A national building-supplies agency serves municipal works depots with bagged cement, kerbs and paving slabs. Crews now stack these goods with hoists and by hand, which is slow and injures people. The agency will tender for a floor-standing, five-axis palletizing robot that lifts whole layers with a gripper hanging below its wrist. Now and then it must also tilt the gripper to take slabs that stand on edge.

One machine must suit every depot, so conveyors and pallets may lie anywhere round the column. Walls stand close behind many of the sites. Cement dust is constant and floors are hosed down. The depots' own fitters do the servicing, so motors, gear units, bearings and seals must be replaceable from catalogues. Grippers are already in stock and need air, power and signals. The controller stands in a separate cabinet, and the robot works inside a fence.

| Need | Target or limit |
|---|---|
| Volume | 120 a year |
| Payload, gripper hanging | 500 kg |
| Load's centre from the flange's centre | up to 600 mm |
| Tilt from hanging, with 200 kg | 90° |
| Reach, swivel axis to wrist axis | at least 3,400 mm |
| Swing | all round, no dead sector |
| Top speed of swivel, arm and forearm | 90°/s |
| Room behind the column, from the swivel axis | 1,400 mm |
| Mass | 3,000 kg |
| Supply | 400 V drives, 9.7 kVA |
| Protection | IP54 |
| Tool face | ISO 9409-1, 200 mm bolt circle, six M16 |
| Runaway at full load and speed | mechanical stops on swivel, arm and forearm |
| Price without controller | 90,000 dollars |

# The design

**1. What the load asks**

The payload weighs 500 × 9.81 = 4.9 kN. With 600 mm of offset it asks 2.9 kN m of the wrist. A tilted 200 kg slab, 360 + 600 mm from the pitch axis, asks 1.9 kN m. I choose a lower arm of 1,200 mm and a forearm of 2,185 mm with a 300 mm rise, on a shoulder 350 mm ahead of the swivel axis. Stretched, that reaches 350 + 1,200 + 2,205 = 3,755 mm.

**2. Keep the forearm's drive off the elbow**

A motor and reducer at the elbow would be simplest. They add about 144 kg there, and the shoulder would hold the payload on the full 3.4 m: 16.7 kN m.

A parallelogram wins. A crank on the shoulder axis moves the forearm through a link rod. The lower arm then feels only the weight at the elbow: payload, forearm and wrist give 978 kg × 9.81 × 1.2 m = 11.5 kN m, about 14 with the arm itself. A gas spring takes up to 5.8 off that.

The crank pin lies 450 mm back and 130 mm up, and so does the elbow's tail. At full stretch this lean leaves the rod a lever of 206 mm. Without it the lever would be 78 mm.

**3. Balance the forearm within a short tail**

Payload and wrist ask 10.7 + 2.9 = 13.6 kN m of the crank before the forearm is counted. The reducer bears 11.0. Two counterweights balance the forearm, the wrist and a third of the payload. An estimated 7.5 kN m at most is left with the load on, and 5.0 the other way without it. Balancing the whole payload would make the empty robot the worse case.

The weights come to about 830 kg. Concrete would need three times the room, so they are solid cast steel. Their outermost corner stays within 1,270 mm of the swivel axis.

**4. One beam through both shoulder reducers**

Stretched, the forearm's moment of about 15.5 kN m over 206 mm puts 75 kN in the rod. With the load 600 mm farther out it is (15.5 + 2.9) / 0.206 = 89 kN. The crank's reducer has its main bearing 313 mm to the side: 28 kN m of tilt, where 15 is allowed. So a 42CrMo4 trunnion on the lower arm passes through the crank's hub. The hub turns on it in two toroidal roller bearings, of 120 and 100 mm bore, and both reducers share the load.

**5. Drives**

Efficiency is taken as 0.85. The shoulder reducers bear 11.0 kN m at a cycle's mean speed of 5 rpm, but only 8.0 at a steady 15 rpm.

| Axis | Needed | Motor × ratio gives | Reducer bears |
|---|---|---|---|
| Swivel | peak for acceleration | 125 N m × 199.5: 21.2 kN m | 17.5 kN m used |
| Arm | 8.1 kN m held | 48 N m × 292: 11.9 kN m | 11.0 kN m |
| Forearm | 7.5 + 2.9 = 10.4 kN m | 11.9 kN m | 11.0 kN m |
| Pitch | 2.9 kN m | 25.5 N m × 185: 4.0 kN m | 3.6 kN m |
| Flange | 1.2 kN m (tilted slab) | 25.5 N m × 94.5: 2.0 kN m | 1.8 kN m |

With the swivel's ratio, the forearm's 10.4 kN m would ask 61 N m of a 48 N m motor. At 292:1, 4,500 rpm still gives 92°/s. The shoulder brakes hold 80 × 292 = 23.4 kN m.

A levelling linkage could keep the gripper level without a motor, but it couldn't tilt slabs. The pitch axis is therefore driven. Its motor lies across the forearm, 250 mm behind the axis, and works through three spur gears.

**6. A full turn that still has a stop**

A fixed stop would cost a sector as wide as itself. A steel lever in the base tilts 14.5° each way instead, so the dog under the turret passes ±180° before it is caught. In a crash the lever bends over a ledge: 50 × 70² / 4 × 335 MPa = 20.5 kN m, which over 38° takes 13.6 kJ. The swinging robot carries an estimated 14.5 with the load centred under the wrist, and the steel hardens as it bends. With the load 600 mm farther out it is 17.5: the lever must be 75 mm thick (19.8 kJ at 325 MPa), and base, dog and shoulder bearings must bear its force. Bent at 29.9 kN m over the ledge, some 150 mm below the dog, it would push with about 200 kN, or 70 kN m on the swivel axis. That is four times the peak torque that brings the shoulder bearings close to their limit, and even the 50 mm lever comes to 49. What bearings, base and dog bear in a crash has to be worked out first.

Steel crush tubes end the arm's travel both ways and the forearm's upward. The arm's are 90 mm long and fold at about 120 kN over 55 mm: 6.6 kJ, against an estimated 6.3 with the load centred under the wrist. So thin a margin calls for an exact sum, with the motor's push until its power is cut, and for longer tubes if it comes to more. With the load 600 mm out the forearm brings about 8, so its tube is 125 mm long and folds over 78 mm: 9.4 kJ. The forearm's range ends at 27.5° above level and the tube is met at 28.2°, or the far weight would come down on the base's plugs. Polyurethane buffers end the elbow's own range.

**7. Structure and processes**

The price and 120 sets a year favour sand castings from reusable patterns. Dies would not pay back, and weldments of these shapes would need many jigs.

- **Base, turret, lower arm, crank, rod, elbow housing, wrist body:** ductile iron, sand-cast. They ask for draft, 3 mm of stock on machined faces and openings for the cores.
- **Link rod:** the shank is about 96 × 52 mm at its slimmest, where 89 kN gives about 21 MPa across the tapped holes.
- **Forearm:** A356-T6, a 274 mm tube with a 15 mm wall. A metre weighs 33 kg, where iron would weigh 87. The open scoop at its tip has a 25 mm wall and 50 mm corner radii.
- **Pins, bushes, spacers:** turned. Seal tracks are hardened and ground.
- **Gears:** 16MnCr5, hobbed and case-hardened.
- **Covers, panels, retainers:** laser-cut sheet. The pitch gear cover is milled plate, since it carries a gear.

**8. Bought parts and lines**

- Three identical 7.5 kW motors and two of 4 kW; the shoulder reducers are a pair. This serves the price and the depots' spares.
- Taper roller bearings 30220 at the elbow and 30212 at the rod's ends.
- The harness rises through the hollow swivel reducer, passes inside both arms and hangs in loops at the moving joints. Clips or squeezed grommets hold both ends of each loop.
- Air and tool lines end at a service cover on the forearm. The gripper's own lines go on through a 50 mm bore in the flange.

**9. Assembly and service**

1. Anchor the base. Fit the stop lever, swivel reducer and wheel.
2. Bolt on the turret, then its sleeve, motor, bracket and crush tubes.
3. On the bench, join lower arm, trunnion, gas spring and crank. Hoist them between the cheeks.
4. Push in the shoulder reducers from both sides, then the caps and motors.
5. Fit the rod, the elbow housing and the forearm.
6. Build up the pitch drive, the wrist and the flange drive.
7. Hang the weights, close the covers, charge the spring and grease.

Shoulder motors come off outward with the arms in place. Each takes its brake with it, so its arm must be held first: with the load set down, hoists must carry forearm and far weight until the new motor is in. Crush tubes are held by one screw each.

**10. Check against the brief**

| Target | Verdict |
|---|---|
| Volume 120 | ten sets a month, which suits the processes; the foundry's capacity to be confirmed |
| Payload 500 kg | met for the drives when holding, with 8.1 and 7.5 kN m at the shoulder where 11.0 is allowed; **missed** for the scoop, at 48 MPa where 37 is safe; other castings and shoulder bearings to be tested |
| Load's centre 600 mm | not shown for the forearm's drive, since 10.4 of 11.0 kN m leaves 5% on an estimate, before acceleration: the mean torque and speed of a real cycle have to be worked out; **missed** for the scoop, as with the payload; the wrist's bearings, and the rod and shoulder at full stretch, to be tested |
| Tilt 90° | met: forward until the forearm points 120° below level, and backward beyond that |
| Reach | met: 3,755 mm |
| Swing | met: ±180° |
| Speed | met: 90°/s at the height of a move, not as a steady speed |
| Room behind | met: under 1,270 mm |
| Mass | **missed**: about 3,400 kg. To ask the agency: may it weigh 400 kg more? |
| Supply 9.7 kVA | to be tested over a real cycle |
| IP54 | to be tested |
| Tool face | met: six M16 on a 200 mm circle, with a 125 mm recess |
| Mechanical stops | arm, and forearm upward: to be tested on their crush tubes, missed where the elbow's buffers catch them; swivel: missed with the load 600 mm out, and the shoulder bearings' strength in a crash to be worked out; forearm downward: missed, since only a buffer stands there |
| Price | not costed; served by sand casting, shared motors and the paired reducers; castings and bought units must be priced before release |
| Parts from catalogues | bearings and seals are named by catalogue size; motors and gear units only by rating, so their types must still be chosen |
| Gripper's air, power and signals | brought to the service cover: 6 bar, 24 V at 4 A and signals. To ask the agency: do its grippers need more? |

Weak spots:

- The far weight alone is about 680 kg. Fitting or changing it needs a hoist.
- Downward, the forearm has no crush tube. The elbow's buffer stops it, up to 11° late. In every pose above the floor the elbow's buffers are struck first, and with the forearm level they catch the arm too. To take 8 kJ within half their 60 mm they would have to bear 267 kN, or 53 MPa: too much for polyurethane. Crush tubes like the forearm's longer one must replace them; the rod's strength, and the room for a tube beside it, are to be checked.
- Arm and forearm can't use their full ranges independently, because the parallelogram must stay open.
- With the swivel at peak torque, the shoulder bearings come close to their 15 kN m. The load's offset raises the rod's pull by a fifth and may take them past it. Their tilt must be worked out for that case, and the swivel's peak torque set lower in its driver if they exceed it.
- The scoop is estimated at 48 MPa of reversed stress, where the casting bears 55 to 60. A crack would drop the load, so a thicker, heavier wall must bring it down to 55 / 1.5 = 37 MPa. How thick, and how the harness then passes inside it, has to be worked out.
- Thick places in the lower arm and crank may hide shrinkage. First castings need inspection.
- The forearm's hand-hole covers have no gasket. None would keep dust and water out, since the tube is open at the scoop: motor, plugs and tool socket must be tight by themselves.

**11. Stops and scoop still to be drawn**

The model that follows has neither the thicker stop lever, nor crush tubes at the elbow, nor the scoop's thicker wall, and each holds up its release.

design.py (build123d, millimetres) builds the pieces and their assembly, and ends with product, the parts list, where each made piece names the folder of its shop programs. Its other words: bodies: what moves as one, the first standing still; joins: how the copies of a body hold; joints: a tree, each at 0 in the pose drawn; stops: copies that meet at the end of a range; loops: pins that close a linkage; couples: gears, screws, belts and cables; followers: pushed along until they touch; cables: drawn only; order: each copy with the way it comes from, and how far; show: about six seconds of the product at work; stands: false if it is held, hung or bolted down; mounted: what a wall, door or bench holds; pushed: stays until it is moved on; yearly: how many are made in a year; spec: the ratings, loads, sizes and flows of such a product; drives: what moves each axis; tools: tool points with their payload; unit: two parts of one bought reducer or screw; tolerances: datums, sizes and fits that matter, by piece. Part 1 of 5:

FILE: design.py
import functools
import math
from collections import namedtuple

from build123d import *


# ---------------------------------------------------------------- Skeleton
SHOULDER_FORWARD, SHOULDER_HEIGHT = 350, 1020
ARM_LENGTH = 1200
FOREARM_RISE, FOREARM_LENGTH = 300, 2185
WRIST_DROP = 360
CRANK_PIN = (450, 130)  # back and up from the shoulder axis; the elbow's tail is the same
SHOULDER = Vector(-SHOULDER_FORWARD, 0, SHOULDER_HEIGHT)
ELBOW = SHOULDER + (0, 0, ARM_LENGTH)
WRIST = ELBOW + (-FOREARM_LENGTH, 0, FOREARM_RISE)
ROD_FOOT = SHOULDER + (CRANK_PIN[0], 0, CRANK_PIN[1])
ROD_HEAD = ROD_FOOT + (0, 0, ARM_LENGTH)
ARM_RANGE, CRANK_RANGE = (-105, 60), (-130, 27.5)  # forward and back from upright; the forearm down and up from level
ELBOW_RANGE = (-35, 80)  # axis 3 less axis 2, as far as the links clear each other
OVERRUN = 0.7  # degrees from the end of a range to its buffer

UP, DOWN, NEAR, FAR, FRONT, BACK = (0, 0, 1), (0, 0, -1), (0, -1, 0), (0, 1, 0), (-1, 0, 0), (1, 0, 0)
SIDES = (-1, 1)  # near and far

STOCK = 3  # on each machined face of a casting
DRAFT = 1.5
LEAD_IN, MILL_R = 1, 10
SLIP, SPIGOT_SLIP = 0.04, 0.12  # off the diameter of a shaft, and of a large spigot, that slides into its seat
DOWEL_PLAY, DOWEL_POSITION = 0.1, 0.06  # the next reamer up, for the holes that slide onto bought dowels; the zone of the gear cover's dowel holes
RING_PRESS = 0.03  # on the diameter, where a bearing's ring is pressed
PITCHES = {3: 0.5, 4: 0.7, 5: 0.8, 6: 1, 8: 1.25, 10: 1.5, 12: 1.75, 16: 2, 20: 2.5, 24: 3}
CLEARANCE = {3: 3.4, 4: 4.5, 5: 5.5, 6: 6.6, 8: 9, 10: 11, 12: 13.5, 16: 17.5, 20: 22}
HEAD_D = {3: 5.5, 4: 7, 5: 8.5, 6: 10, 8: 13, 10: 16, 12: 18, 16: 24, 20: 30}  # ISO 4762
HEAD_SEAT = {6: 11, 8: 15, 10: 18, 12: 20, 16: 26, 20: 33}
KEY_AF = {3: 2.5, 4: 3, 5: 4, 6: 5, 8: 6, 10: 8, 12: 10, 16: 14, 20: 17}


# ---------------------------------------------------------------- Drawing helpers
def polar(radius, angle, centre=(0, 0)):
    return centre[0] + radius * math.cos(math.radians(angle)), centre[1] + radius * math.sin(math.radians(angle))


def circle_of(radius, count, start=0, centre=(0, 0)):
    return [polar(radius, start + 360 * k / count, centre) for k in range(count)]


def on_x(points, x):
    return [(x, y, z) for y, z in points]


def on_y(points, y):
    return [(x, y, z) for x, z in points]


def on_z(points, z):
    return [(x, y, z) for x, y in points]


def rim_y(radius, angle, y, centre=(0, 0)):
    """A spot on a rim about an axis along y, as a list, and the way from it to the axis."""
    return on_y([polar(radius, angle, centre)], y), on_y([polar(-1, angle)], 0)[0]


def rim_z(radius, angle, z):
    return on_z([polar(radius, angle)], z), on_z([polar(-1, angle)], 0)[0]


def rounded(*corners):
    """A face through corners (u, v) or (u, v, radius)."""
    points, runs = [Vector(c[0], c[1]) for c in corners], []
    for k, corner in enumerate(corners):
        here, radius = points[k], corner[2] if len(corner) > 2 else 0
        back, ahead = (points[k - 1] - here).normalized(), (points[(k + 1) % len(points)] - here).normalized()
        half = math.radians(back.get_angle(ahead)) / 2
        leg = radius / math.tan(half)
        runs.append((here + back * leg, here + (back + ahead).normalized() * (radius / math.sin(half) - radius), here + ahead * leg) if radius else (here,))
    edges = []
    for run, following in zip(runs, runs[1:] + runs[:1]):
        if len(run) == 3:
            edges.append(Edge.make_three_point_arc(*run))
        edges.append(Edge.make_line(run[-1], following[0]))
    return Face(Wire(edges))


def belt(*circles):
    """A face wrapped anticlockwise round circles (u, v, radius); a negative radius is a hollow."""
    runs = []
    for (u0, v0, r0), (u1, v1, r1) in zip(circles, circles[1:] + circles[:1]):
        out = math.degrees(math.atan2(v1 - v0, u1 - u0) - math.acos((r0 - r1) / math.hypot(u1 - u0, v1 - v0)))
        runs.append((polar(r0, out, (u0, v0)), polar(r1, out, (u1, v1))))
    edges = []
    for (start, end), (following, _) in zip(runs, runs[1:] + runs[:1]):
        edges += [Edge.make_line(start, end), Edge.make_tangent_arc(end, Vector(end) - Vector(start), following)]
    return Face(Wire(edges))


def oblong(u, v, width, height, radius):
    return rounded(*[(u + a * width / 2, v + b * height / 2, radius) for a, b in ((-1, -1), (1, -1), (1, 1), (-1, 1))])


def disc(u, v, radius):
    return Face(Wire.make_circle(radius, Plane((u, v, 0))))


def side_plane(y):
    return Plane((0, y, 0), x_dir=BACK, z_dir=NEAR)


def prism(face, start, end, draft=0, plane=side_plane):
    """A face in x and z, drawn out along y from start to end; with a draft it shrinks on the way."""
    first, last = plane(start), plane(end)
    if not draft:
        return Solid.extrude(first * face, last.origin - first.origin)
    rim = face.outer_wire()
    smaller = rim.offset_2d(-abs(end - start) * math.tan(math.radians(draft)), kind=Kind.INTERSECTION)
    return Solid.make_loft([first * rim, last * smaller], ruled=True)


def slab(face, start, end, draft=0):
    """The same for a face in x and y, along z."""
    return prism(face, start, end, draft, Plane.XY.offset)


def both_ways(face, half, draft=DRAFT):
    """A prism with its draft on each side of the parting at y = 0."""
    return prism(face, 0, -half, draft) + prism(face, 0, half, draft)


def turned(profile, at=(0, 0, 0), way=UP):
    """A profile of corners (radius, height), revolved about the line through at along way."""
    return Plane(at, z_dir=way) * Solid.revolve(Plane.XZ * rounded(*profile), 360, Axis.Z)


def rod_of(d, start, end):
    way = Vector(end) - Vector(start)
    return Solid.make_cylinder(d / 2, way.length, Plane(start, z_dir=way))


def block(x0, x1, y0, y1, z0, z1):
    return Solid.make_box(x1 - x0, y1 - y0, z1 - z0, Plane((x0, y0, z0)))


def oval(plane, u0, u1, v0, v1, fullness):
    """A full oval on a plane, u0 to u1 long and v0 to v1 wide, which leans in by the draft on both sides of v = 0."""
    middle, half, edges = (u0 + u1) / 2, (u1 - u0) / 2, []
    for wide in (v1, v0):
        lean, points = math.tan(math.radians(DRAFT)) * abs(wide), []
        for k in range(13):
            c, s = polar(1, 15 * k)
            reach = (abs(c) ** fullness + abs(s) ** fullness) ** (-1 / fullness)
            points.append((middle + (half - lean * s * reach) * c * reach, wide * s * reach))
        ways = [Vector(-lean, way * wide).normalized() for way in (1, -1)]
        edges.append(Edge.make_spline([Vector(p) for p in points], [w * abs(wide) * 0.26 for w in ways], parameters=list(range(13)), scale=False))
    return plane * Wire(edges)


def cut_away(*solids):
    add(list(solids), mode=Mode.SUBTRACT)


# ---------------------------------------------------------------- Machined features
Holes = namedtuple("Holes", "name spots way d depth thread thread_depth pitch kind")
Seat = namedtuple("Seat", "name at way d depth opening rough fit")
Spigot = namedtuple("Spigot", "name at way d depth outside rough")
Flat = namedtuple("Flat", "name at way length width depth")


def drilled(name, spots, way, d, depth, kind="drill"):
    """kind: "drill", "ream", "flat" (a counterbore), "point" (one that ends in the drill's cone) or "sink" (a 90 degree countersink of that diameter)."""
    return Holes(name, spots, way, d, depth, 0, 0, 0, kind)


def tapped(name, spots, way, size, depth, pitch=None):
    pitch = pitch or PITCHES[size]
    return Holes(name, spots, way, round(size - pitch, 1), depth + 2 * pitch, size, depth, pitch, "tap")


def zero_hole(spots, way):
    """One of a pair on the two sides of a joint: a gauge with two pins enters both when the axis stands at 0"""
    return drilled("zeroing hole", spots, way, 8, 14, "ream")


def dowelled(name, spots, way, dowel, pressed=True, play=DOWEL_PLAY):
    """A dowel (diameter, length) is pressed to half its length into one piece, and slides into the other."""
    return drilled(name, spots, way, dowel[0] + play * (not pressed), dowel[1] / 2 + 3 * (not pressed), "ream")


def grease_way(spots, way, depth):
    return [tapped("grease port", spots, way, 10, 9, 1), drilled("grease way", spots, way, 4, depth)]


def seat(name, at, way, d, depth, opening, rough=None, fit=False):
    """A round cut, d across and depth deep from its mouth at. Its floor is a ring round opening; rough is the diameter before the cut, if it is cored."""
    return Seat(name, at, way, d, depth, opening, rough or opening, fit)


def facing(name, at, way, d, opening, depth=STOCK):
    """A ring that is faced down to the level of at."""
    return seat(name, tuple(Vector(at) - Vector(way) * depth), way, d, depth, opening)


def flat(name, at, way, length, width, depth=STOCK):
    """A rectangle that is faced down to the level of at; its length lies along x, or along y on a face that looks along x."""
    return Flat(name, at, way, length, width, depth)


def face_plane(at, way):
    """The plane at a spot, with z out of the work."""
    return Plane(at, x_dir=FAR if abs(way[0]) > 0.99 else Vector(BACK) - Vector(way) * way[0], z_dir=-Vector(way))


def mill(cuts):
    for cut in cuts:
        plane = face_plane(cut.at, cut.way)
        if isinstance(cut, Flat):
            tool = slab(oblong(0, 0, cut.length, cut.width, MILL_R), 0, cut.depth + 1)
        elif isinstance(cut, Spigot):
            r = cut.d / 2
            tool = turned([(r, -cut.depth), (cut.outside / 2, -cut.depth), (cut.outside / 2, 1), (r - LEAD_IN - 1, 1), (r, -LEAD_IN)])
        else:
            r = cut.d / 2
            mouth = [(r, -LEAD_IN), (r + LEAD_IN, 0), (0, 0)] if cut.fit else [(r, 1), (0, 1)]
            tool = turned([(0, -cut.depth), (r, -cut.depth), *mouth])
        cut_away(plane * tool)


def drill(groups):
    for holes in groups:
        r = holes.d / 2
        if holes.kind == "sink":
            profile = [(0, -r), (r + 1, 1), (0, 1)]
        elif holes.thread:
            profile = [(0, -holes.depth), (r, -holes.depth), (r, -holes.thread_depth), (holes.thread / 2, -holes.thread_depth), (holes.thread / 2, 1), (0, 1)]
        else:
            profile = [(0, -holes.depth - 0.6 * r * (holes.kind == "point")), (r, -holes.depth), (r, 1), (0, 1)]
        tool = turned(profile)
        cut_away(*[face_plane(spot, holes.way) * tool for spot in holes.spots])


# ---------------------------------------------------------------- O-rings (bore, cord) in flat faces
GROOVES = {2: (2.7, 1.5), 3: (4, 2.3), 4: (5.4, 3.1)}  # width and depth for a cord: squeezed by a quarter, filled to three quarters


def groove_radius(ring):
    return ring[0] / 2 + ring[1]


def ring_groove(ring, z, sense):
    """The groove in a face at z; sense is 1 if the metal lies above the face."""
    outside, (width, depth) = groove_radius(ring), GROOVES[ring[1]]
    return turned([(outside - width, z - sense), (outside, z - sense), (outside, z + sense * depth), (outside - width, z + sense * depth)])


def ring_level(ring, z, sense):
    return z + sense * GROOVES[ring[1]][1] / 2


# ---------------------------------------------------------------- Servo motors inside
MAIN_PLUG, WRIST_PLUG, SIGNAL_PLUG = (58, 66, 90), (23, 28, 42), (17, 21, 36)  # socket thread, diameter, length
Motor = namedtuple("Motor", "side flange length pilot pilot_height shaft shaft_length bolt_circle bolt stator rotor cap cap_height key bearing plugs ring")
MAIN_MOTOR = Motor(166, 18, 226, 114.3, 4, 35, 79, 200, 12, 156, 104, 84, 32, (10, 8, 50), (62, 14), (MAIN_PLUG, SIGNAL_PLUG), (120, 3))
WRIST_MOTOR = Motor(120, 14, 218, 110, 4, 22, 55, 145, 8, 104, 72, 78, 50, (6, 6, 32), (44, 12), (WRIST_PLUG, SIGNAL_PLUG), (114, 2))
SOCKET_LENGTH, TERMINAL_BOX = 10, (12, 76, 62)  # how far the box under the power socket stands out, its width and its length


def motor_bolts(motor, centre=(0, 0)):
    return circle_of(motor.bolt_circle / 2, 4, 45, centre)


def motor_sockets(motor):
    """Power and signal sockets, on the +x side."""
    return (motor.side / 2 + TERMINAL_BOX[0], 0, motor.length - 4 - TERMINAL_BOX[2] / 2), (motor.cap / 2, 0, motor.length + motor.cap_height / 2)


# ---------------------------------------------------------------- Gears
Gear = namedtuple("Gear", "module teeth width")
SWIVEL_PINION, SWIVEL_WHEEL = Gear(3, 24, 32), Gear(3, 84, 30)
PITCH_GEAR, PITCH_IDLER = Gear(2.5, 32, 24), Gear(2.5, 68, 26)
FLANGE_PINION, FLANGE_WHEEL = Gear(2, 23, 34), Gear(2, 69, 20)
BACKLASH = 0.1
SWIVEL_RATIO, SHOULDER_RATIO, PITCH_RATIO, FLANGE_RATIO = 57, 292, 185, 31.5  # in the reducers


def centres(a, b):
    return a.module * (a.teeth + b.teeth) / 2


def tip_radius(gear):
    return gear.module * (gear.teeth + 2) / 2


# ---------------------------------------------------------------- Buffers and harness clips
Buffer = namedtuple("Buffer", "d height stud")
LINK_BUFFER, BUFFER_STUD = Buffer(80, 60, 12), 18
# A steel crush tube ends axis 2 each way and axis 3 upward. It folds at about 120 kN over 55, or over 78 the long one of axis 3, and is replaced after a crash
CRUSH_D, CRUSH_LENGTH, LONG_CRUSH_LENGTH, CRUSH_WALL, CRUSH_FLOOR = 60, 90, 125, 3.5, 8
BASE_CLIP, TURRET_CLIP, WRIST_CLIP = 44, 28, 17  # inside their liners, when shut
CLIP_SQUEEZE = 1  # each bundle is so much thicker than its clip
CLIP_WALL, CLIP_FOOT_T, CLIP_WIDTH = 2.8, 2, 15


def clip_height(clip):
    """From the face that a clip stands on to the middle of its bundle."""
    return clip / 2 + CLIP_WALL


def clip_reach(clip):
    """From the middle of the bundle sideways to the screw."""
    return clip / 2 + 9


def buffer_thread(frame, buffer):
    return tapped("buffer stud", [tuple(frame.origin)], tuple(-frame.z_dir), buffer.stud, BUFFER_STUD + 4)


# ---------------------------------------------------------------- Base
FOOT_R, FOOT_HALF, FOOT_FRONT, FOOT_T = 488, 402, 472, 38
BASE_TOP = 315
BASE_OUTSIDE = [(0, 20), (400, 20), (400, FOOT_T), (354, FOOT_T, 30), (305, 280, 6), (288, 282, 3), (286, BASE_TOP + STOCK), (0, BASE_TOP + STOCK)]
SWIVEL_BODY_D, SWIVEL_FLANGE_D, SWIVEL_FLANGE_T = 470, 556, 40
BASE_INSIDE = [(0, -60), (316, -60), (316, 40, 40), (274, 246, 20), (SWIVEL_BODY_D / 2 - STOCK, 272, 5), (SWIVEL_BODY_D / 2 - STOCK, BASE_TOP + 50), (0, BASE_TOP + 50)]
BOX_END, BOX_HALF, BOX_TOP, BOX_WALL = 515, 248, 255, 24
BOX_MOUTH = (440, 172, 20)
BULGE_HALF, BULGE_REACH, BULGE_WALL = 140, 412, 26  # on the far side: it houses the swivel's stop
# The turret's dog tilts a steel lever over, so that axis 1 keeps its full turn, until the lever lies on a ledge. In a crash the lever bends over the ledge
# at 22 to 27 kN m: 38 degrees take the 14.5 kJ of the full load at full reach and speed, with its tip still behind the dog. It is then replaced
TOGGLE_WIDTH, TOGGLE_T, TOGGLE_PLAY, TOGGLE_Y = 70, 50, 3, 356
TOGGLE_FOOT, TOGGLE_PIVOT_Z, TOGGLE_LEDGE, TOGGLE_TOP = 40, 70, (180, 210), 378
TOGGLE_TILT, TOGGLE_PIN, TOGGLE_PIN_Y = 14.5, (20, 100), 410
TOGGLE_BOSS_R, TOGGLE_END_PLAY = 25, 1  # two bosses round the pin keep the lever off the walls
EYE_SPOTS, EYE_BOLT = [(a * 302, b * 302) for b in SIDES for a in SIDES], 24
FOOT_LEDGE = (14, 10)  # the datum at the front of the foot: width and depth
ANCHOR_SPOTS = [(x, s * y) for x, y in ((-362, 220), (-208, 358), (205, 358), (362, 282)) for s in SIDES]
FOOT_DOWELS = [(-420, -100), (-420, 100), (60, -378), (268, 372)]  # locating pins
SWIVEL_CASE_BOLTS, RING_CLAMPS = circle_of(258, 16, 11.25), circle_of(258, 4, 45)
PANEL_MIDDLE, PANEL_SIZE, PANEL_T, GASKET_T = 140, (470, 214), 4, 2
PANEL_SCREWS = [(y, PANEL_MIDDLE + s * 97) for y in (-205, 0, 205) for s in SIDES]
EARTH_STUD, BOX_CEILING = (455, 185), PANEL_MIDDLE + BOX_MOUTH[1] / 2  # through the roof of the box
BASE_CLIP_AT = (296, 0, BOX_CEILING)
GREASE_PIPE_AT, GREASE_PIPE_END = (-84, 232), 296  # angle and height of the way into the foot of the swivel reducer; the radius at which its nipple sits
BASE_CUTS = [
    facing("sole", (20, 0, 0), UP, 1130, 590),
    facing("reducer face", (0, 0, BASE_TOP), DOWN, 590, 460),
    seat("reducer seat", (0, 0, BASE_TOP), DOWN, SWIVEL_BODY_D, 48, SWIVEL_BODY_D - 2 * STOCK, fit=True),
    flat("datum ledge", (FOOT_LEDGE[0] - FOOT_FRONT - 20, 0, FOOT_T - FOOT_LEDGE[1]), DOWN, 40, 380, FOOT_LEDGE[1]),
    flat("panel face", (BOX_END, 0, BOX_TOP / 2), FRONT, 2 * (BOX_HALF + MILL_R), BOX_TOP + 2 * MILL_R),
]
BASE_HOLES = [
    drilled("anchor holes", on_z(ANCHOR_SPOTS, FOOT_T), DOWN, 22, FOOT_T + 6),
    drilled("locating pin holes", on_z(FOOT_DOWELS, FOOT_T + 4), DOWN, 10, FOOT_T + 10),
    drilled("clamping holes", on_z(RING_CLAMPS, BASE_TOP + STOCK), DOWN, 10, 80),
    tapped("eye bolts", on_z(EYE_SPOTS, FOOT_T), DOWN, EYE_BOLT, FOOT_T + 6),
    tapped("reducer screws", on_z(SWIVEL_CASE_BOLTS, BASE_TOP), DOWN, 16, 28),
    tapped("panel screws", on_x(PANEL_SCREWS, BOX_END), FRONT, 6, 14),
    tapped("earth stud", on_z([EARTH_STUD], BOX_TOP), DOWN, 8, BOX_TOP - BOX_CEILING + 3),
    tapped("clip screw", [BASE_CLIP_AT], UP, 6, 12),
    tapped("label plate hole", [(347, 2 - BOX_HALF, 221)], FAR, 10, 14),
    drilled("grease pipe", *rim_z(318, *GREASE_PIPE_AT), 14, 48),
    drilled("nipple recess", *rim_z(318, *GREASE_PIPE_AT), 20, 318 - GREASE_PIPE_END + 4, "point"),
    zero_hole(*rim_z(288, 180, 298)),
    drilled("stop lever pin", [(0, TOGGLE_PIN_Y, TOGGLE_PIVOT_Z)], NEAR, *TOGGLE_PIN, "ream"),
]


def toggle_flank(z, side):
    """Where a flank of the tilted stop lever lies at that height: the one on the ledge (side 1), or the one that the dog pushes (side -1)."""
    return (z - TOGGLE_PIVOT_Z) * math.tan(math.radians(TOGGLE_TILT)) + side * TOGGLE_WIDTH / 2 / math.cos(math.radians(TOGGLE_TILT))


def toggle_pocket():
    """Open at the bottom, so that dirt falls through, and flared over its ledges"""
    low, high = TOGGLE_LEDGE
    side = [(100, -40), (100, 150, 20), (toggle_flank(low, 1), low, 6), (toggle_flank(high, 1), high, 40), (116, BOX_TOP), (116, BOX_TOP + 40)]
    half = TOGGLE_T / 2 + TOGGLE_PLAY
    bosses = [prism(disc(0, TOGGLE_PIVOT_Z, TOGGLE_BOSS_R), TOGGLE_Y + s * (half + 1), TOGGLE_Y + s * (TOGGLE_T / 2 + TOGGLE_END_PLAY), 30) for s in SIDES]
    return prism(rounded(*side, *[(-x, *rest) for x, *rest in side[::-1]]), TOGGLE_Y - half, TOGGLE_Y + half) - bosses


@functools.cache
def base_body():
    with BuildPart() as body:
        with BuildSketch(Plane.XY.offset(-STOCK)):
            Circle(FOOT_R)
            with Locations((FOOT_R - FOOT_FRONT, 0)):
                Rectangle(2 * FOOT_R, 2 * FOOT_HALF, mode=Mode.INTERSECT)
        extrude(amount=FOOT_T + STOCK, taper=4)
        chamfer(body.faces().sort_by(Axis.Z)[-1].edges(), 4)
        add(turned(BASE_OUTSIDE))
        box = rounded((-BOX_HALF, -STOCK), (BOX_HALF, -STOCK), (BOX_HALF - 6, BOX_TOP, 12), (6 - BOX_HALF, BOX_TOP, 12))
        add(prism(box, 150, BOX_END + STOCK, plane=Plane.YZ.offset))
        bulge = slab(rounded((-BULGE_HALF, 150), (BULGE_HALF, 150), (BULGE_HALF, BULGE_REACH, 25), (-BULGE_HALF, BULGE_REACH, 25)), -STOCK, BOX_TOP, DRAFT)
        add(bulge.fillet(8, bulge.edges().group_by(Axis.Z)[-1]))
    return body.part


@functools.cache
def base_room():
    with BuildPart() as room:
        add(turned(BASE_INSIDE))
        add(prism(oblong(0, PANEL_MIDDLE, *BOX_MOUTH), 150, BOX_END + 60, plane=Plane.YZ.offset))
        add(slab(oblong(320, 0, 2 * (BOX_END - 28 - 320), BOX_MOUTH[0] - 10, 20), FOOT_T - 6, PANEL_MIDDLE))
        half, partition = BULGE_HALF - BULGE_WALL, TOGGLE_Y - TOGGLE_T / 2 - TOGGLE_PLAY - BULGE_WALL
        cut_away(block(-BULGE_HALF, BULGE_HALF, partition, BULGE_REACH, -100, BOX_TOP))
        add(slab(rounded((-half, 150), (half, 150), (half, partition, 15), (-half, partition, 15)), FOOT_T, BOX_TOP - BOX_WALL))
    return room.part


def make_base():
    with BuildPart() as base:
        add(base_body())
        cut_away(base_room(), toggle_pocket())
        mill(BASE_CUTS)
        drill(BASE_HOLES)
    return base.part


TOGGLE_HOLES = [drilled("pivot", [(0, TOGGLE_T / 2, 0)], NEAR, TOGGLE_PIN[0] + 0.5, TOGGLE_T + 8)]


def make_stop_lever():
    """About its pivot."""
    with BuildPart() as lever:
        with BuildSketch(Plane.XY.offset(TOGGLE_FOOT - TOGGLE_PIVOT_Z)):
            Rectangle(TOGGLE_WIDTH, TOGGLE_T)
        extrude(amount=TOGGLE_TOP - TOGGLE_FOOT)
        drill(TOGGLE_HOLES)
    return lever.part


# ---------------------------------------------------------------- Turret
DECK_UNDER, DECK_TOP, DECK_HALF = 385, 436, 368
DECK_PLAN = [(-300, -112, 200), (-232, -228, 60), (-196, -DECK_HALF, 12), (265, -DECK_HALF, 25), (396, -232, 40), (408, 0), (396, 232, 40), (265, DECK_HALF, 25), (-222, DECK_HALF, 12), (-246, 228, 60), (-300, 112, 200), (-322, 0)]
DECK_SECTION = [(0, DECK_UNDER), (DECK_HALF + 5, DECK_UNDER + 6.5), (DECK_HALF + 5, DECK_TOP - 6.5), (0, DECK_TOP), (-DECK_HALF - 5, DECK_TOP - 6.5), (-DECK_HALF - 5, DECK_UNDER + 6.5)]  # in y and z, with its draft
DECK_TIERS = [(-212, DECK_TOP - 20, 462, 236), (-286, 326, DECK_UNDER + 20, 108)]  # back, from z, to z, half width: the step and the apron at the front
BOWL_ROWS = [(420, -268, 290, 296, 2.3), (500, -268, 290, 292, 2.5), (580, -305, 290, 312, 3.2), (660, -385, 290, 330, 4.2), (740, -455, 290, 334, 5), (840, -505, 290, 334, 5.5), (960, -530, 290, 334, 5.5)]  # z, front, back, half width, fullness
BOWL_WALL = 35  # at the front and the foot
CHEEK_SLOPE = [(-700, 400), (220, 400), (220, 450), (120, 610, 200), (-60, 900, 200), (-170, 950), (-700, 950)]
SHELF_Z, SHELF_BACK, CHEEK_GAP = 705, -300, 250
BOWL_ROOM = [(CHEEK_GAP + 14, 400), (CHEEK_GAP + 14, 480), (CHEEK_GAP, 520), (CHEEK_GAP, 1000)]  # in y and z: the cheeks fill the bowl as far in as the drums
CHEEK_ROOM = [(-270, 690, 20), (-120, 690, 20), (-90, 630, 20), (72, 630, 14), (-95, 890, 24), (-215, 825, 100), (-360, 775, 14)]  # each cheek is a box 84 deep
CHEEK_ROOM_Y, CHEEK_WINDOWS, CHEEK_WINDOW_D = (CHEEK_GAP + 26, CHEEK_GAP + 50), [(-200, 755), (-50, 715)], 56
DRUM_R, DRUM_END = 220, 400
SHOULDER_BODY_D, SHOULDER_FLANGE_D, SHOULDER_SEAT, SHOULDER_FLANGE_T = 352, 410, 368, 24
SHOULDER_CASE_BOLTS = circle_of(190, 24, 7.5)
SWIVEL_SEAT, SWIVEL_OUTPUT_D, TURRET_FLOOR = 395, 440, 430
SWIVEL_OUTPUT_PATTERN = circle_of(192, 16, 11.25)
SWIVEL_OUTPUT_BOLTS = SWIVEL_OUTPUT_PATTERN[1:-1]  # none under the motor
DOME_R, DOME_TOP, DOME_WALL = 158, 478, 22  # gear room
SWIVEL_MOTOR_AT, SWIVEL_MOTOR_Z = (centres(SWIVEL_PINION, SWIVEL_WHEEL), 0), 492
PINION_FLOOR = SWIVEL_SEAT + 6  # it shuts the pinion's room below, so that the reducer's O-ring has an unbroken face inside the screws
SLEEVE_D, SLEEVE_BORE, SLEEVE_SCREWS = 100, 84, circle_of(59, 4, 45)
JUNCTION_FACE, JUNCTION_FLOOR = -358, -308
JUNCTION_OUTLINE = [(-44, 446, 16), (226, 446, 24), (258, 496, 24), (172, 590, 40), (-44, 634, 16)]
JUNCTION_POCKET = [(-18, 470, 8), (196, 470, 8), (206, 508, 8), (154, 566, 8), (-18, 602, 8)]
JUNCTION_SCREWS = [(-31, 460), (100, 458), (228, 490), (160, 578), (-31, 616)]
BOARD_AT, BOARD_SIZE, BOARD_T, STANDOFF = (98, 512), (130, 70), 1.6, 10
BOARD_HOLES = [(a * 60, b * 30) for a in SIDES for b in SIDES]
CELL_AT, CELL_PEGS = (22, -18), (16.95, 3.2)  # the holder's middle; spacing and diameter of its pegs
ENCODER_SOCKETS, TRUNK_SOCKET = [(22 * k, 24) for k in range(-2, 3)], (-46, -4)
JUNCTION_PORT, JUNCTION_PORT_D = (6, 560), 46  # cable way into the turret
BRACKET_AT, BRACKET_Z = (308, -148), 440
BRACKET_SCREWS = [(x, 0) for x in (-52, 0, 52)]
BRACKET_DOWELS, BRACKET_DOWEL = [(s * 44, s * 40) for s in SIDES], (10, 24)
SWIVEL_DOG_Z, SWIVEL_DOG_Y = 340, (-326, -388)  # under the deck, half a turn from the stop lever
SWIVEL_DOG_GAP = (TOGGLE_Y + TOGGLE_T / 2) * math.radians(OVERRUN)
SPARE_STOP_HOLES = [polar(345, angle) for angle in range(-120, 121, 15) if angle not in (-105, -90, 105)]  # for further dogs, which narrow the swing
DOG_ANGLE, DOG_FLARE, STOP_R = 90, 16, 259  # the stop dog on the lower arm, the angle from it to the middle of a crush tube that it meets, and the circle on which the tubes lie
STOP_LUG = [(185, 0), (289, 0, 3), (270, 60, 30), (145, 115)]  # out from the shoulder axis, and back from the tube's seat
STOP_Y = -290
WEIGHT_SOLE, LINK_STOP_Y = 15, 190  # the far weight's underside, over the shoulder axis; where its stops lie
CRANK_STOP = Plane(Pos(SHOULDER) * Rot(0, CRANK_RANGE[1] + OVERRUN, 0) * Pos(850, LINK_STOP_Y, WEIGHT_SOLE - LONG_CRUSH_LENGTH))  # the seat of the crush tube that ends axis 3
CLIP_FIN, CLIP_FIN_Y = (230, 35, 124, 150, 14), CHEEK_GAP + 20  # behind the far drum, about the shoulder axis
TURRET_CLIPS = [(SHOULDER.X + 276, SHOULDER.Z + z) for z in (-20, 90)]
ZERO_ANGLE = 190  # of the zeroing holes of axes 2 and 3
DECK_CLAMPS = [(x, s * y) for x, y in ((-100, 346), (-68, 346), (290, 300), (335, 250), (375, 40)) for s in SIDES]  # holes to hold it on the machine
DRUM_FOOT = (110, 34)  # a pad on each drum, on which it stands for the first cut
CHEEK_CLAMPS = [(-330, 750), (-60, 780), (-150, 540), (-20, 680)]
TURRET_EYE, TURRET_EYE_Y = (-170, 640), -324
DOME_PORT = (0, 105)  # the old grease comes out here, at the top


def stop_frames():
    """For each end of the lower arm's range: the seat of its crush tube, with x outward and z toward the dog."""
    frames = []
    for end, sense in zip(ARM_RANGE, (1, -1)):
        angle = DOG_ANGLE - end + sense * (OVERRUN + DOG_FLARE)
        out, ahead = map(Vector, on_y([polar(1, angle), polar(sense, angle + 90)], 0))
        frames.append(Plane(SHOULDER + (0, STOP_Y, 0) + out * STOP_R + ahead * CRUSH_LENGTH / 2, x_dir=out, z_dir=-ahead))
    return frames


def shoulder_point(y):
    return SHOULDER.X, y, SHOULDER.Z


TURRET_CUTS = [
    facing("reducer land", (0, 0, DECK_UNDER + 4), UP, SWIVEL_OUTPUT_D + 30, 424, 4),
    seat("reducer seat", (0, 0, DECK_UNDER + 4), UP, SWIVEL_OUTPUT_D, SWIVEL_SEAT - DECK_UNDER - 4, 264, SWIVEL_OUTPUT_D - 2 * STOCK, fit=True),
    flat("motor face", (*SWIVEL_MOTOR_AT, SWIVEL_MOTOR_Z), DOWN, 180, 180),
    seat("motor pilot", (*SWIVEL_MOTOR_AT, SWIVEL_MOTOR_Z), DOWN, MAIN_MOTOR.pilot, 6, 84, fit=True),
    facing("sleeve face", (0, 0, DOME_TOP - 2), DOWN, 140, 90, 2),
    seat("sleeve seat", (0, 0, DOME_TOP - 2), DOWN, SLEEVE_D, DOME_WALL, SLEEVE_D - 2 * STOCK, fit=True),
    flat("bracket face", (*BRACKET_AT, BRACKET_Z), DOWN, 166, 120),
    *[cut for s in SIDES for cut in (
        facing("drum face", shoulder_point(s * DRUM_END), (0, -s, 0), 2 * DRUM_R + 10, 400),
        seat("flange recess", shoulder_point(s * DRUM_END), (0, -s, 0), SHOULDER_FLANGE_D, DRUM_END - SHOULDER_SEAT, 340, SHOULDER_FLANGE_D - 2 * STOCK, fit=True),
        seat("reducer seat", shoulder_point(s * SHOULDER_SEAT), (0, -s, 0), SHOULDER_BODY_D, 46, SHOULDER_BODY_D - 2 * STOCK, fit=True))],
    flat("cover face", (107, JUNCTION_FACE, 540), FAR, 322, 212),
    facing("eye bolt seat", *on_y([TURRET_EYE], TURRET_EYE_Y), FAR, 52, 0, 12),
]
TURRET_HOLES = [
    drilled("deck clamping holes", on_z(DECK_CLAMPS, DECK_UNDER), UP, 10, DECK_TOP - DECK_UNDER + 2),
    *[drilled("cheek clamping holes", on_y(CHEEK_CLAMPS, s * 336), (0, -s, 0), 9, 116) for s in SIDES],
    drilled("output screws", on_z(SWIVEL_OUTPUT_BOLTS, TURRET_FLOOR + 6), DOWN, CLEARANCE[20], 46),
    drilled("output screw seats", on_z(SWIVEL_OUTPUT_BOLTS, TURRET_FLOOR + 8), DOWN, HEAD_SEAT[20], 8, "flat"),
    tapped("motor screws", on_z(motor_bolts(MAIN_MOTOR, SWIVEL_MOTOR_AT), SWIVEL_MOTOR_Z), DOWN, 12, 21)._replace(depth=24),
    tapped("sleeve screws", on_z(SLEEVE_SCREWS, DOME_TOP - 2), DOWN, 6, 12),
    tapped("bracket screws", on_z([(BRACKET_AT[0] + x, BRACKET_AT[1] + y) for x, y in BRACKET_SCREWS], BRACKET_Z), DOWN, 20, 34),
    dowelled("bracket dowels", on_z([(BRACKET_AT[0] + x, BRACKET_AT[1] + y) for x, y in BRACKET_DOWELS], BRACKET_Z), DOWN, BRACKET_DOWEL),
    tapped("grease port", on_z([DOME_PORT], DOME_TOP), DOWN, 10, DOME_WALL + 2, 1),
    *[tapped("reducer screws", [(SHOULDER.X + x, s * SHOULDER_SEAT, SHOULDER.Z + z) for x, z in SHOULDER_CASE_BOLTS], (0, -s, 0), 12, 24) for s in SIDES],
    tapped("cover screws", on_y(JUNCTION_SCREWS, JUNCTION_FACE), FAR, 6, 14),
    tapped("board standoffs", on_y([(BOARD_AT[0] + x, BOARD_AT[1] + z) for x, z in BOARD_HOLES], JUNCTION_FLOOR), FAR, 4, 10),
    tapped("eye bolt", on_y([TURRET_EYE], TURRET_EYE_Y), FAR, EYE_BOLT, 42),
    *[tapped("crush tube screw", [tuple(frame.origin)], tuple(-frame.z_dir), 20, 32) for frame in (*stop_frames(), CRANK_STOP)],
    tapped("spare stop holes", on_z(SPARE_STOP_HOLES, DECK_UNDER), UP, 20, 32),
    tapped("clip screws", on_y(TURRET_CLIPS, CLIP_FIN_Y), NEAR, 6, 12),
    zero_hole(*rim_z(322, 180, 345)),
    *[zero_hole(*rim_y(DRUM_R + 3, ZERO_ANGLE, s * (CHEEK_GAP + 20), (SHOULDER.X, SHOULDER.Z))) for s in SIDES],
]


def bowl(wall=0):
    rows = [(z, x0 + wall * 1.2, x1 - wall / 2, half - wall, n) for z, x0, x1, half, n in BOWL_ROWS]
    return Solid.make_loft([oval(Plane.XY.offset(z), x0, x1, -half, half, n) for z, x0, x1, half, n in rows])


@functools.cache
def turret_body():
    with BuildPart() as cheeks:
        add(bowl())
        add(both_ways(rounded(*CHEEK_SLOPE), 400), mode=Mode.INTERSECT)
        room = prism(rounded(*BOWL_ROOM, *[(-y, z) for y, z in BOWL_ROOM[::-1]]), -700, 400, plane=Plane.YZ.offset)
        cut_away((bowl(BOWL_WALL) & room) - block(-700, SHELF_BACK, -400, 400, SHELF_Z - 26, SHELF_Z + 20))
        cut_away(prism(oblong(0, SHELF_Z + 300, 2 * CHEEK_GAP, 600, 25), -700, 400, plane=Plane.YZ.offset))
    with BuildPart() as turret:
        add(prism(rounded(*DECK_SECTION), -345, 420, plane=Plane.YZ.offset))
        add([both_ways(rounded((-345, z0), (back, z0), (back, z1), (-345, z1)), half, 1) for back, z0, z1, half in DECK_TIERS])
        add(slab(rounded(*DECK_PLAN), 300, 500), mode=Mode.INTERSECT)
        cut_away(slab(oblong(0, 0, 600, 900, 10) & disc(10, 0, 262), DECK_TOP - 2, 500))
        add(cheeks.part)
        for s in SIDES:
            add(turned([(0, CHEEK_GAP), (DRUM_R - 2, CHEEK_GAP), (DRUM_R + 3, CHEEK_GAP + 5), (DRUM_R, DRUM_END + STOCK), (0, DRUM_END + STOCK)], shoulder_point(0), (0, s, 0)))
            add(prism(oblong(SHOULDER.X, SHOULDER.Z + DRUM_R - 5, DRUM_FOOT[0], 19, 2), s * (CHEEK_GAP + 1), s * (CHEEK_GAP + DRUM_FOOT[1]), 1.1))
        for frame in stop_frames():
            corners = [(frame.from_local_coords((out - STOP_R, 0, -behind)), radius) for out, behind, *radius in STOP_LUG]
            add(prism(rounded(*[(p.X, p.Z, *radius) for p, radius in corners]), STOP_Y + CRUSH_D / 2, STOP_Y - CRUSH_D / 2))
        flanks = [(toggle_flank(z, -1) - SWIVEL_DOG_GAP, z, radius) for z, radius in ((SWIVEL_DOG_Z, 3), (DECK_UNDER + 30, 6))]
        add(prism(rounded(*flanks, *[(-x, z, radius) for x, z, radius in flanks[::-1]]), *SWIVEL_DOG_Y, 1.1))
        front, back = [CRANK_STOP.from_local_coords((s * 42, 0, 0)) for s in SIDES]
        add(prism(rounded((262, DECK_TOP - 12), (back.X, DECK_TOP - 12), (back.X, back.Z, 4), (front.X, front.Z, 4)), LINK_STOP_Y - 40, LINK_STOP_Y + 40))
        add(Pos(SHOULDER) * prism(oblong(*CLIP_FIN), CHEEK_GAP + 1, CLIP_FIN_Y, DRAFT))
        add(turned([(0, DECK_TOP - 10), (DOME_R, DECK_TOP - 10), (DOME_R, DOME_TOP - 9), (DOME_R - 9, DOME_TOP), (0, DOME_TOP)]))
        add(slab(oblong(*SWIVEL_MOTOR_AT, 172, 172, 14), DECK_TOP - 10, SWIVEL_MOTOR_Z + STOCK))
        add(slab(oblong(*BRACKET_AT, 158, 116, 12), DECK_TOP - 10, BRACKET_Z + STOCK))
        box = [(u, v - 22 * (v < 450), r) for u, v, r in JUNCTION_OUTLINE]
        add(prism(Face(rounded(*box).outer_wire().offset_2d(3)), JUNCTION_FLOOR + 22, JUNCTION_FACE - STOCK, DRAFT))
        add(prism(disc(*TURRET_EYE, 36), -284, -328, 5))
        cut_away(prism(rounded(*JUNCTION_POCKET), JUNCTION_FACE - STOCK - 1, JUNCTION_FLOOR, DRAFT))
    return turret.part


@functools.cache
def turret_bores():
    """The cored rooms of the three reducers, the swivel gears and the cheeks, and the cable port."""
    recess, land, mouth = SHOULDER_FLANGE_D / 2 - STOCK, SHOULDER_BODY_D / 2 - STOCK, SHOULDER_SEAT + STOCK
    drums = [turned([(0, CHEEK_GAP - 5), (192, CHEEK_GAP - 5), (192, 311), (land, 328), (land, mouth), (recess, mouth), (recess - 2, DRUM_END + 40), (0, DRUM_END + 40)], shoulder_point(0), (0, s, 0)) for s in SIDES]
    inside, roof, sleeve, register = DOME_R - DOME_WALL, DOME_TOP - DOME_WALL, SLEEVE_D / 2 - STOCK, SWIVEL_OUTPUT_D / 2 - STOCK
    dome = turned([(0, 340), (register, 340), (register, SWIVEL_SEAT - STOCK), (inside, SWIVEL_SEAT - STOCK), (inside, roof - 3), (inside - 3, roof), (sleeve, roof), (sleeve, DOME_TOP + 30), (0, DOME_TOP + 30)])
    pinion = turned([(0, PINION_FLOOR), (44, PINION_FLOOR), (44, 412), (66, 427), (66, 458), (44, 468), (44, SWIVEL_MOTOR_Z + 20), (0, SWIVEL_MOTOR_Z + 20)], (*SWIVEL_MOTOR_AT, 0))
    near, far = CHEEK_ROOM_Y
    boxes = [prism(rounded(*CHEEK_ROOM), s * near, s * far) + [prism(disc(x, z, CHEEK_WINDOW_D / 2), s * (CHEEK_GAP - 5), s * far) for x, z in CHEEK_WINDOWS] for s in SIDES]
    return [*drums, dome + pinion, *boxes, prism(disc(*JUNCTION_PORT, JUNCTION_PORT_D / 2), -225, JUNCTION_FLOOR - 30)]


def make_turret():
    with BuildPart() as turret:
        add(turret_body())
        cut_away(*turret_bores())
        mill(TURRET_CUTS)
        drill(TURRET_HOLES)
    return turret.part


# ---------------------------------------------------------------- Lower arm, about the shoulder axis
# z, front, front of the sides, back, then the half widths of the front and of the whole on the near and the far side
ARM_ROWS = [(10, -194, -140, 190, 130, 212, 96, 160), (200, -202, -146, 234, 112, 212, 94, 160), (400, -212, -156, 210, 112, 213, 98, 168), (570, -215, -158, 162, 122, 216, 116, 186),
            (740, -209, -140, 132, 145, 223, 164, 218), (920, -195, -100, 112, 180, 236, 222, 250), (1080, -165, -60, 104, 200, 248, 246, 260), (1180, -122, -44, 98, 204, 253, 246, 261), (1250, -78, -30, 72, 206, 255, 244, 261)]
ARM_WALL = 24
HUB_R, HUB_FACE, HUB_INSIDE = 216, 240, 197
ARCH_R = 236
HUB_SECTOR = [(-212, 0), (200, 60), (246, 262, 50), (118, 348, 200), (-100, 348, 200), (-232, 240, 150)]
ARCH = [(0, 320), (ARCH_R, 320), (ARCH_R, -70, 110), (150, -HUB_INSIDE), (0, -HUB_INSIDE)]
# A haunch carries the front wall down into the hub: its outline in y and z, and its span in x. Its inside clears the trunnion and the crank's toe
HAUNCH, HAUNCH_X = [(-200, -85), (-130, 55, 200), (-40, 135, 150), (30, 140), (30, 215), (-125, 215), (-200, 60)], (-192, -120)
HAUNCH_ARCH = [(0, 320), (ARCH_R + 1, 320), (ARCH_R + 1, -25, 110), (138, -165, 20), (138, -HUB_FACE), (0, -HUB_FACE)]
FORK_GAP, FORK_ROOT, BOSS_R, BOSS_END = 162, 760, 110, 268
CHANNEL_HALF, CHANNEL_FLOOR = 94, 80  # for the rod at the ends of its swing
ROD_STOP = face_plane((CHANNEL_FLOOR, 0, 560), FRONT)  # the seat of the buffer that the rod meets when the elbow opens too far
CHANNEL_RAMP = [(-140, -50), (CHANNEL_FLOOR, 385), (CHANNEL_FLOOR, 900)]  # its floor in x and z, which falls away for the crank when the elbow closes
PORT_D, PORT_BOSS_D = 64, 116  # of the harness's ways into the arm, out of its fork and into the elbow
PORT_SCREWS = [polar(46, angle) for angle in (30, 150, 210, 330)]
ARM_CORE_WAY = (-76, 60)  # x and y of the opening through which the core is held and shaken out
FLANK_PORT = face_plane((-10, 174, 325), NEAR)  # the faces of the ports, with z out of the metal
FORK_PORT = Plane((10, 0, FORK_ROOT + FORK_GAP), x_dir=BACK, z_dir=(0, *polar(1, 66))).offset(-149)
SHOULDER_OUTPUT_D, OUTPUT_FACE = 300, 234
SHOULDER_OUTPUT_BOLTS = circle_of(124, 12, 15)
# A steel trunnion on the lower arm reaches through the crank's hub, which turns on it in two toroidal roller bearings, C 4024 and C 4020. The rod's force (75 kN)
# passes through them under the rod, and both links span the two reducers as one beam. The rings are held on both sides; the rollers float along the axis
HUB_BEARING, HUB_BEARING_Y = (120, 180, 60), -80
NOSE_BEARING, NOSE_BEARING_Y = (100, 150, 50), 126
TRUNNION_FACE, TRUNNION_FLANGE, TRUNNION_SPIGOT, TRUNNION_SCREWS = -190, (250, 26), (130, 12), circle_of(108, 12)
ELBOW_BEARING, ELBOW_BEARING_Y = (100, 180, 37, 34, 29), 190  # 30220: bore, outside, width, inner ring, outer ring
ELBOW_SEAL, ELBOW_SEAL_SUNK = (130, 180, 12), 24
ANCHOR = (322, 720)  # the balancer's fixed pin, in x and z
BALANCER_Y, BALANCER_THROW = BRACKET_AT[1], 200
BALANCER_ANGLE = math.degrees(math.atan2(ANCHOR[1] - SHOULDER.Z, ANCHOR[0] - SHOULDER.X))
PIVOT_BEARING = (40, 62, 28, 22, 53)  # GE 40, in both eyes of the balancer: bore, outside, inner ring, outer ring, ball

BALANCER_PIN, BALANCER_BOSS_Y = polar(BALANCER_THROW, BALANCER_ANGLE), BALANCER_Y - PIVOT_BEARING[2] / 2
BALANCER_PIN_SUNK = 40  # so that its screw is not bent
BOSS_PORTS = [(111.4, 226), (112.6, 187.5)]  # radius and y, behind each boss: grease goes in outside the bearing and comes out inside it
ARM_PORTS = [(-8, 848, 46), (-24, 748, 42)]  # x, z, radius
ARM_EAR = (88, 846, 132)  # x, z, radius: the pocketed ear behind the far leg
ARM_PADS = [(-10, 1012), (-28, 672), (-30, 408)]
HUB_RIM_HOLES = (200, 216)  # angles of two tappings in the front of the hub
DOG_SCREWS = [polar(310, angle) for angle in (56, 67, 78)]
DOG_BLOCK_SCREW = polar(272, DOG_ANGLE)  # keeps the block from tipping when it strikes
DOG_DOWELS, DOG_DOWEL = [polar(312, 61.5), polar(318, 87)], (16, 32)  # they take the blow in shear
SPARE_DOG_HOLES = [polar(284, angle) for angle in (106, 118, 130)]
ARM_CUTS = [
    flat("hub face", (0, -HUB_FACE, 64), FAR, 490, 580),
    seat("output register", (0, -HUB_FACE, 0), FAR, SHOULDER_OUTPUT_D, HUB_FACE - OUTPUT_FACE, 100, fit=True),
    facing("trunnion face", (0, TRUNNION_FACE, 0), NEAR, TRUNNION_FLANGE[0] + 12, 116),
    seat("trunnion seat", (0, TRUNNION_FACE, 0), NEAR, TRUNNION_SPIGOT[0], TRUNNION_SPIGOT[1] + 2, TRUNNION_SPIGOT[0] - 2 * STOCK, fit=True),
    facing("balancer boss", (BALANCER_PIN[0], BALANCER_BOSS_Y, BALANCER_PIN[1]), NEAR, 80, 0),
    seat("balancer pin seat", (BALANCER_PIN[0], BALANCER_BOSS_Y, BALANCER_PIN[1]), NEAR, PIVOT_BEARING[0], BALANCER_PIN_SUNK, 0, fit=True),
    *[cut for s in SIDES for cut in (
        facing("fork boss", (0, s * BOSS_END, ARM_LENGTH), (0, -s, 0), 2 * BOSS_R + 8, 164),
        seat("elbow bearing seat", (0, s * BOSS_END, ARM_LENGTH), (0, -s, 0), ELBOW_BEARING[1] - RING_PRESS, BOSS_END - ELBOW_BEARING_Y, 144, ELBOW_BEARING[1] - 2 * STOCK, fit=True),
        seat("inner seal seat", (0, s * ELBOW_BEARING_Y, ARM_LENGTH), (0, -s, 0), 160, 18, 144, fit=True))],
]


def port_screws(port):
    return tapped("clamp ring screws", [tuple(port.from_local_coords(spot)) for spot in PORT_SCREWS], tuple(-port.z_dir), 6, 12)


ARM_HOLES = [
    tapped("output screws", on_y(SHOULDER_OUTPUT_BOLTS, -OUTPUT_FACE), FAR, 20, 50),
    tapped("trunnion screws", on_y(TRUNNION_SCREWS, TRUNNION_FACE), NEAR, 16, 28),
    tapped("dog screws", on_y([*DOG_SCREWS, DOG_BLOCK_SCREW, *SPARE_DOG_HOLES], -HUB_FACE), FAR, 20, 28),
    dowelled("dog dowels", on_y(DOG_DOWELS, -HUB_FACE), FAR, DOG_DOWEL),
    tapped("balancer pin", on_y([BALANCER_PIN], BALANCER_BOSS_Y - BALANCER_PIN_SUNK), NEAR, 16, 27),
    buffer_thread(ROD_STOP, LINK_BUFFER),
    *map(port_screws, (FLANK_PORT, FORK_PORT)),
    *[holes for s in SIDES for r, y in BOSS_PORTS for holes in grease_way(*rim_y(r, 0, s * y, (0, ARM_LENGTH)), 36)],
    tapped("guard holes", on_x([(y, 152) for y in (14, 52)], -200), BACK, 10, 16),
    *[tapped("rim holes", *rim_y(HUB_R, angle, -219), 10, 16) for angle in HUB_RIM_HOLES],
    zero_hole(*rim_y(HUB_R, ZERO_ANGLE, -219)),
    *[tapped("dress pack holes", on_y([(x + s * 28, z) for x, z in ARM_PADS[1:] for s in SIDES], side * 228), (0, -side, 0), 8, 90) for side in SIDES],
]


def arm_loft(wall=0):
    lean, sections = math.tan(math.radians(DRAFT)), []
    for z, front, corner, back, *widths in ARM_ROWS:
        flanks = [[(front + wall + narrow * lean, s * (narrow - wall * (0.4 + 0.6 * narrow / half * (z > 800))), 22), (corner + wall * 0.4, s * (half - wall), 22), (back - wall - half * lean, s * (half - wall - 1), 32 - wall)]
                  for s, narrow, half in zip(SIDES, widths[::2], widths[1::2])]
        sections.append(Plane.XY.offset(z + wall * (z < 100)) * rounded((front + wall, 0), *flanks[0], (back - wall, 0), *flanks[1][::-1]).outer_wire())
    return Solid.make_loft(sections)


def arm_side(z, side):
    """How far the lower arm's flank stands from the middle at that height."""
    below, above = next(pair for pair in zip(ARM_ROWS, ARM_ROWS[1:]) if pair[1][0] > z)
    column = 5 if side < 0 else 7
    return round(below[column] + (above[column] - below[column]) * (z - below[0]) / (above[0] - below[0]))


def fork_gap(wall=0):
    half = FORK_GAP + wall
    return prism(rounded((-half, 1400), (-half, FORK_ROOT - wall, half - 1), (half, FORK_ROOT - wall, half - 1), (half, 1400)), -300, 300, plane=Plane.YZ.offset)


def rod_channel(wall=0):
    half, corner = CHANNEL_HALF + wall, 20 + wall
    return Solid.make_loft([Plane.XY.offset(z) * rounded((x - wall, -half, corner), (400, -half), (400, half), (x - wall, half, corner)).outer_wire() for x, z in CHANNEL_RAMP], ruled=True)


@functools.cache
def arm_hollow():
    """The room inside the lower arm with its cable ways."""
    with BuildPart() as room:
        add(arm_loft(ARM_WALL))
        cut_away(fork_gap(ARM_WALL), rod_channel(ARM_WALL))
        cut_away(turned([(0, 330), (ARCH_R + ARM_WALL, 330), (ARCH_R + ARM_WALL, -76, 130), (140, -HUB_FACE), (0, -HUB_FACE)], way=FAR))
        cut_away(rod_of(2 * BOSS_R + 10, (0, -300, ARM_LENGTH), (0, 300, ARM_LENGTH)), block(-200, 200, -300, 300, ARM_LENGTH - 105, 1300))
        add(slab(oblong(*ARM_CORE_WAY, 120, 130, 30), 150, 300))
        add([FORK_PORT * rod_of(PORT_D, (0, 0, 40), (0, 0, -62)), prism(disc(0, 0, PORT_D / 2 + 1), -70, 36, 1.2, FLANK_PORT.offset)])
        add(rod_of(2 * ARM_EAR[2] - 44, (ARM_EAR[0], 96, ARM_EAR[1]), (ARM_EAR[0], 212, ARM_EAR[1])))
        cut_away(rod_of(56, (ARM_EAR[0] - 22, 104, ARM_EAR[1] - 14), (ARM_EAR[0] - 22, 240, ARM_EAR[1] - 14)))
    return room.part


@functools.cache
def arm_body():
    with BuildPart() as arm:
        add(arm_loft())
        cut_away(turned(ARCH, way=FAR), fork_gap(), rod_channel())
        add(prism(rounded(*HAUNCH), *HAUNCH_X, plane=Plane.YZ.offset) - turned(HAUNCH_ARCH, way=FAR))
        add(prism(belt((0, 0, HUB_R), (*BALANCER_PIN, 40)), -HUB_INSIDE + 1, -HUB_FACE - STOCK, 3))
        add(prism(rounded(*HUB_SECTOR), -HUB_INSIDE - 3, -HUB_FACE - STOCK, 3))
        add(prism(disc(0, 0, TRUNNION_FLANGE[0] / 2 + 4), -HUB_INSIDE, TRUNNION_FACE + STOCK, 15))
        add(rod_of(72, (BALANCER_PIN[0], -HUB_INSIDE, BALANCER_PIN[1]), (BALANCER_PIN[0], BALANCER_BOSS_Y + STOCK, BALANCER_PIN[1])))
        for s in SIDES:
            add(turned([(0, FORK_GAP - 2), (BOSS_R + 3, FORK_GAP - 2), (BOSS_R, BOSS_END + STOCK, 8), (0, BOSS_END + STOCK)], (0, 0, ARM_LENGTH), (0, s, 0)))
            for x, z in ARM_PADS:
                add(prism(oblong(x, z, 92, 30, 13), s * (arm_side(z, s) - 10), s * (arm_side(z, s) + 8), 5))
        add(prism(disc(*ARM_EAR[:3]), FORK_GAP - 12, 238, 2))
        add([prism(disc(0, 0, PORT_BOSS_D / 2 + 1), -24, 0, 2, port.offset) for port in (FLANK_PORT, FORK_PORT)])
    return arm.part


@functools.cache
def arm_bores():
    bore, shoulder = ELBOW_BEARING[1] / 2 - STOCK, ELBOW_BEARING_Y + STOCK
    elbow = [turned([(0, 150), (75, 150), (75, shoulder), (bore, shoulder), (bore - 2.5, BOSS_END + 40), (0, BOSS_END + 40)], (0, 0, ARM_LENGTH), (0, s, 0)) for s in SIDES]
    register = TRUNNION_SPIGOT[0] / 2 - STOCK
    hub = turned([(0, -BOSS_END - 40), (register - 2, -BOSS_END - 40), (register, TRUNNION_FACE), (register, -120), (0, -120)], way=FAR)
    return [*elbow, hub, *[prism(disc(x, z, r), -180, -BOSS_END - 40, 1.2) for x, z, r in ARM_PORTS]]


def make_lower_arm():
    with BuildPart() as arm:
        add(arm_body())
        cut_away(arm_hollow(), *arm_bores())
        mill(ARM_CUTS)
        drill(ARM_HOLES)
    return arm.part


# ---------------------------------------------------------------- Crank, about the shoulder axis
CHEEK_IN, CHEEK_OUT, PIN_D, PIN_HEAD = 45, 80, 80, (122, 10)  # the forks at both ends of the rod
PIN_SCREWS = circle_of(52, 3, 90)
HUB_SHOULDER, NOSE_END = HUB_BEARING_Y + HUB_BEARING[2], NOSE_BEARING_Y + NOSE_BEARING[2]
RETAINER_T, HUB_RETAINER, NOSE_RETAINER = 5, (220, 164, circle_of(101, 6)), (184, 138, circle_of(84, 6))  # they shut in the outer rings: outside, bore, screws
CRANK_HUB = [(0, HUB_BEARING_Y - STOCK), (113, HUB_BEARING_Y - STOCK), (115, 0), (115, 85, 50), (196, 200, 12), (196, HUB_FACE + STOCK), (0, HUB_FACE + STOCK)]
HUB_CORE_R, NOSE_CORE_R = HUB_BEARING[1] / 2 - STOCK, NOSE_BEARING[1] / 2 - STOCK
CRANK_BORE = [(0, -140), (HUB_CORE_R - 2, -140), (HUB_CORE_R, HUB_SHOULDER - STOCK), (82, HUB_SHOULDER - STOCK), (82, -2, 6), (88, 12, 10), (88, 90, 12), (69, 108, 4), (69, NOSE_BEARING_Y + STOCK), (NOSE_CORE_R, NOSE_BEARING_Y + STOCK),
              (NOSE_CORE_R, NOSE_END + STOCK), (92, NOSE_END + STOCK), (96, 108, 8), (150, 182), (150, 194), (98, 194), (97, 290), (0, 290)]
LEVER = [(0, -100), (200, -45, 300), (380, 54, 60), (500, 46, 76), (572, 168, 40), (700, 128, 160), (810, 132, 160), (880, 176, 60), (1005, 178, 25), (1005, 275, 25), (865, 378, 120), (640, 300, 300), (500, 262, 200), (330, 225, 200), (0, 100)]
LEVER_WEBS = [[(90, -62), (330, 24), (322, 46), (90, -36)], [(620, 170), (992, 186), (992, 210), (620, 194)], [(775, 190), (800, 190), (800, 330), (775, 320)]]
CRANK_TOE = [(-90, -75), (-196, -62, 14), (-200, 22, 14), (-90, 60)]
TOE_STEP, TOE_STEP_HALF = [(-90, -78), (-198, -66, 8), (-202, -14, 8), (-90, -4)], 46  # its wider, lower half
BELLY_SEAM = 172  # under this height the near cheek stands proud, as cast
NEAR_WEIGHT_SCREWS = [(890, 238), (965, 238), (890, 312)]
LEVER_CLAMPS = [(245, 70), (260, 160), (350, 195), (560, 240)]  # holes to hold it on the machine
FAR_WEIGHT_SCREWS = [(690, 274), (690, 230), (835, 320), (835, 240)]
WEIGHT_DOWELS, WEIGHT_DOWEL = ([(890, 275), (945, 204)], [(650, 250), (925, 280)]), (16, 40)  # near and far


def pin_core(x, z):
    r = PIN_D / 2 - STOCK
    return turned([(0, -110), (r - 2, -110), (r, 0), (r - 2, 110), (0, 110)], (x, 0, z), FAR)


def fork_cuts(x, z):
    """The faces and the bore for a rod pin."""
    return [*[facing("pin face", (x, s * CHEEK_OUT, z), (0, -s, 0), PIN_HEAD[0] + 8, 70) for s in SIDES], seat("pin bore", (x, CHEEK_OUT, z), NEAR, PIN_D, 2 * CHEEK_OUT + STOCK, PIN_D - 2 * STOCK, fit=True)]
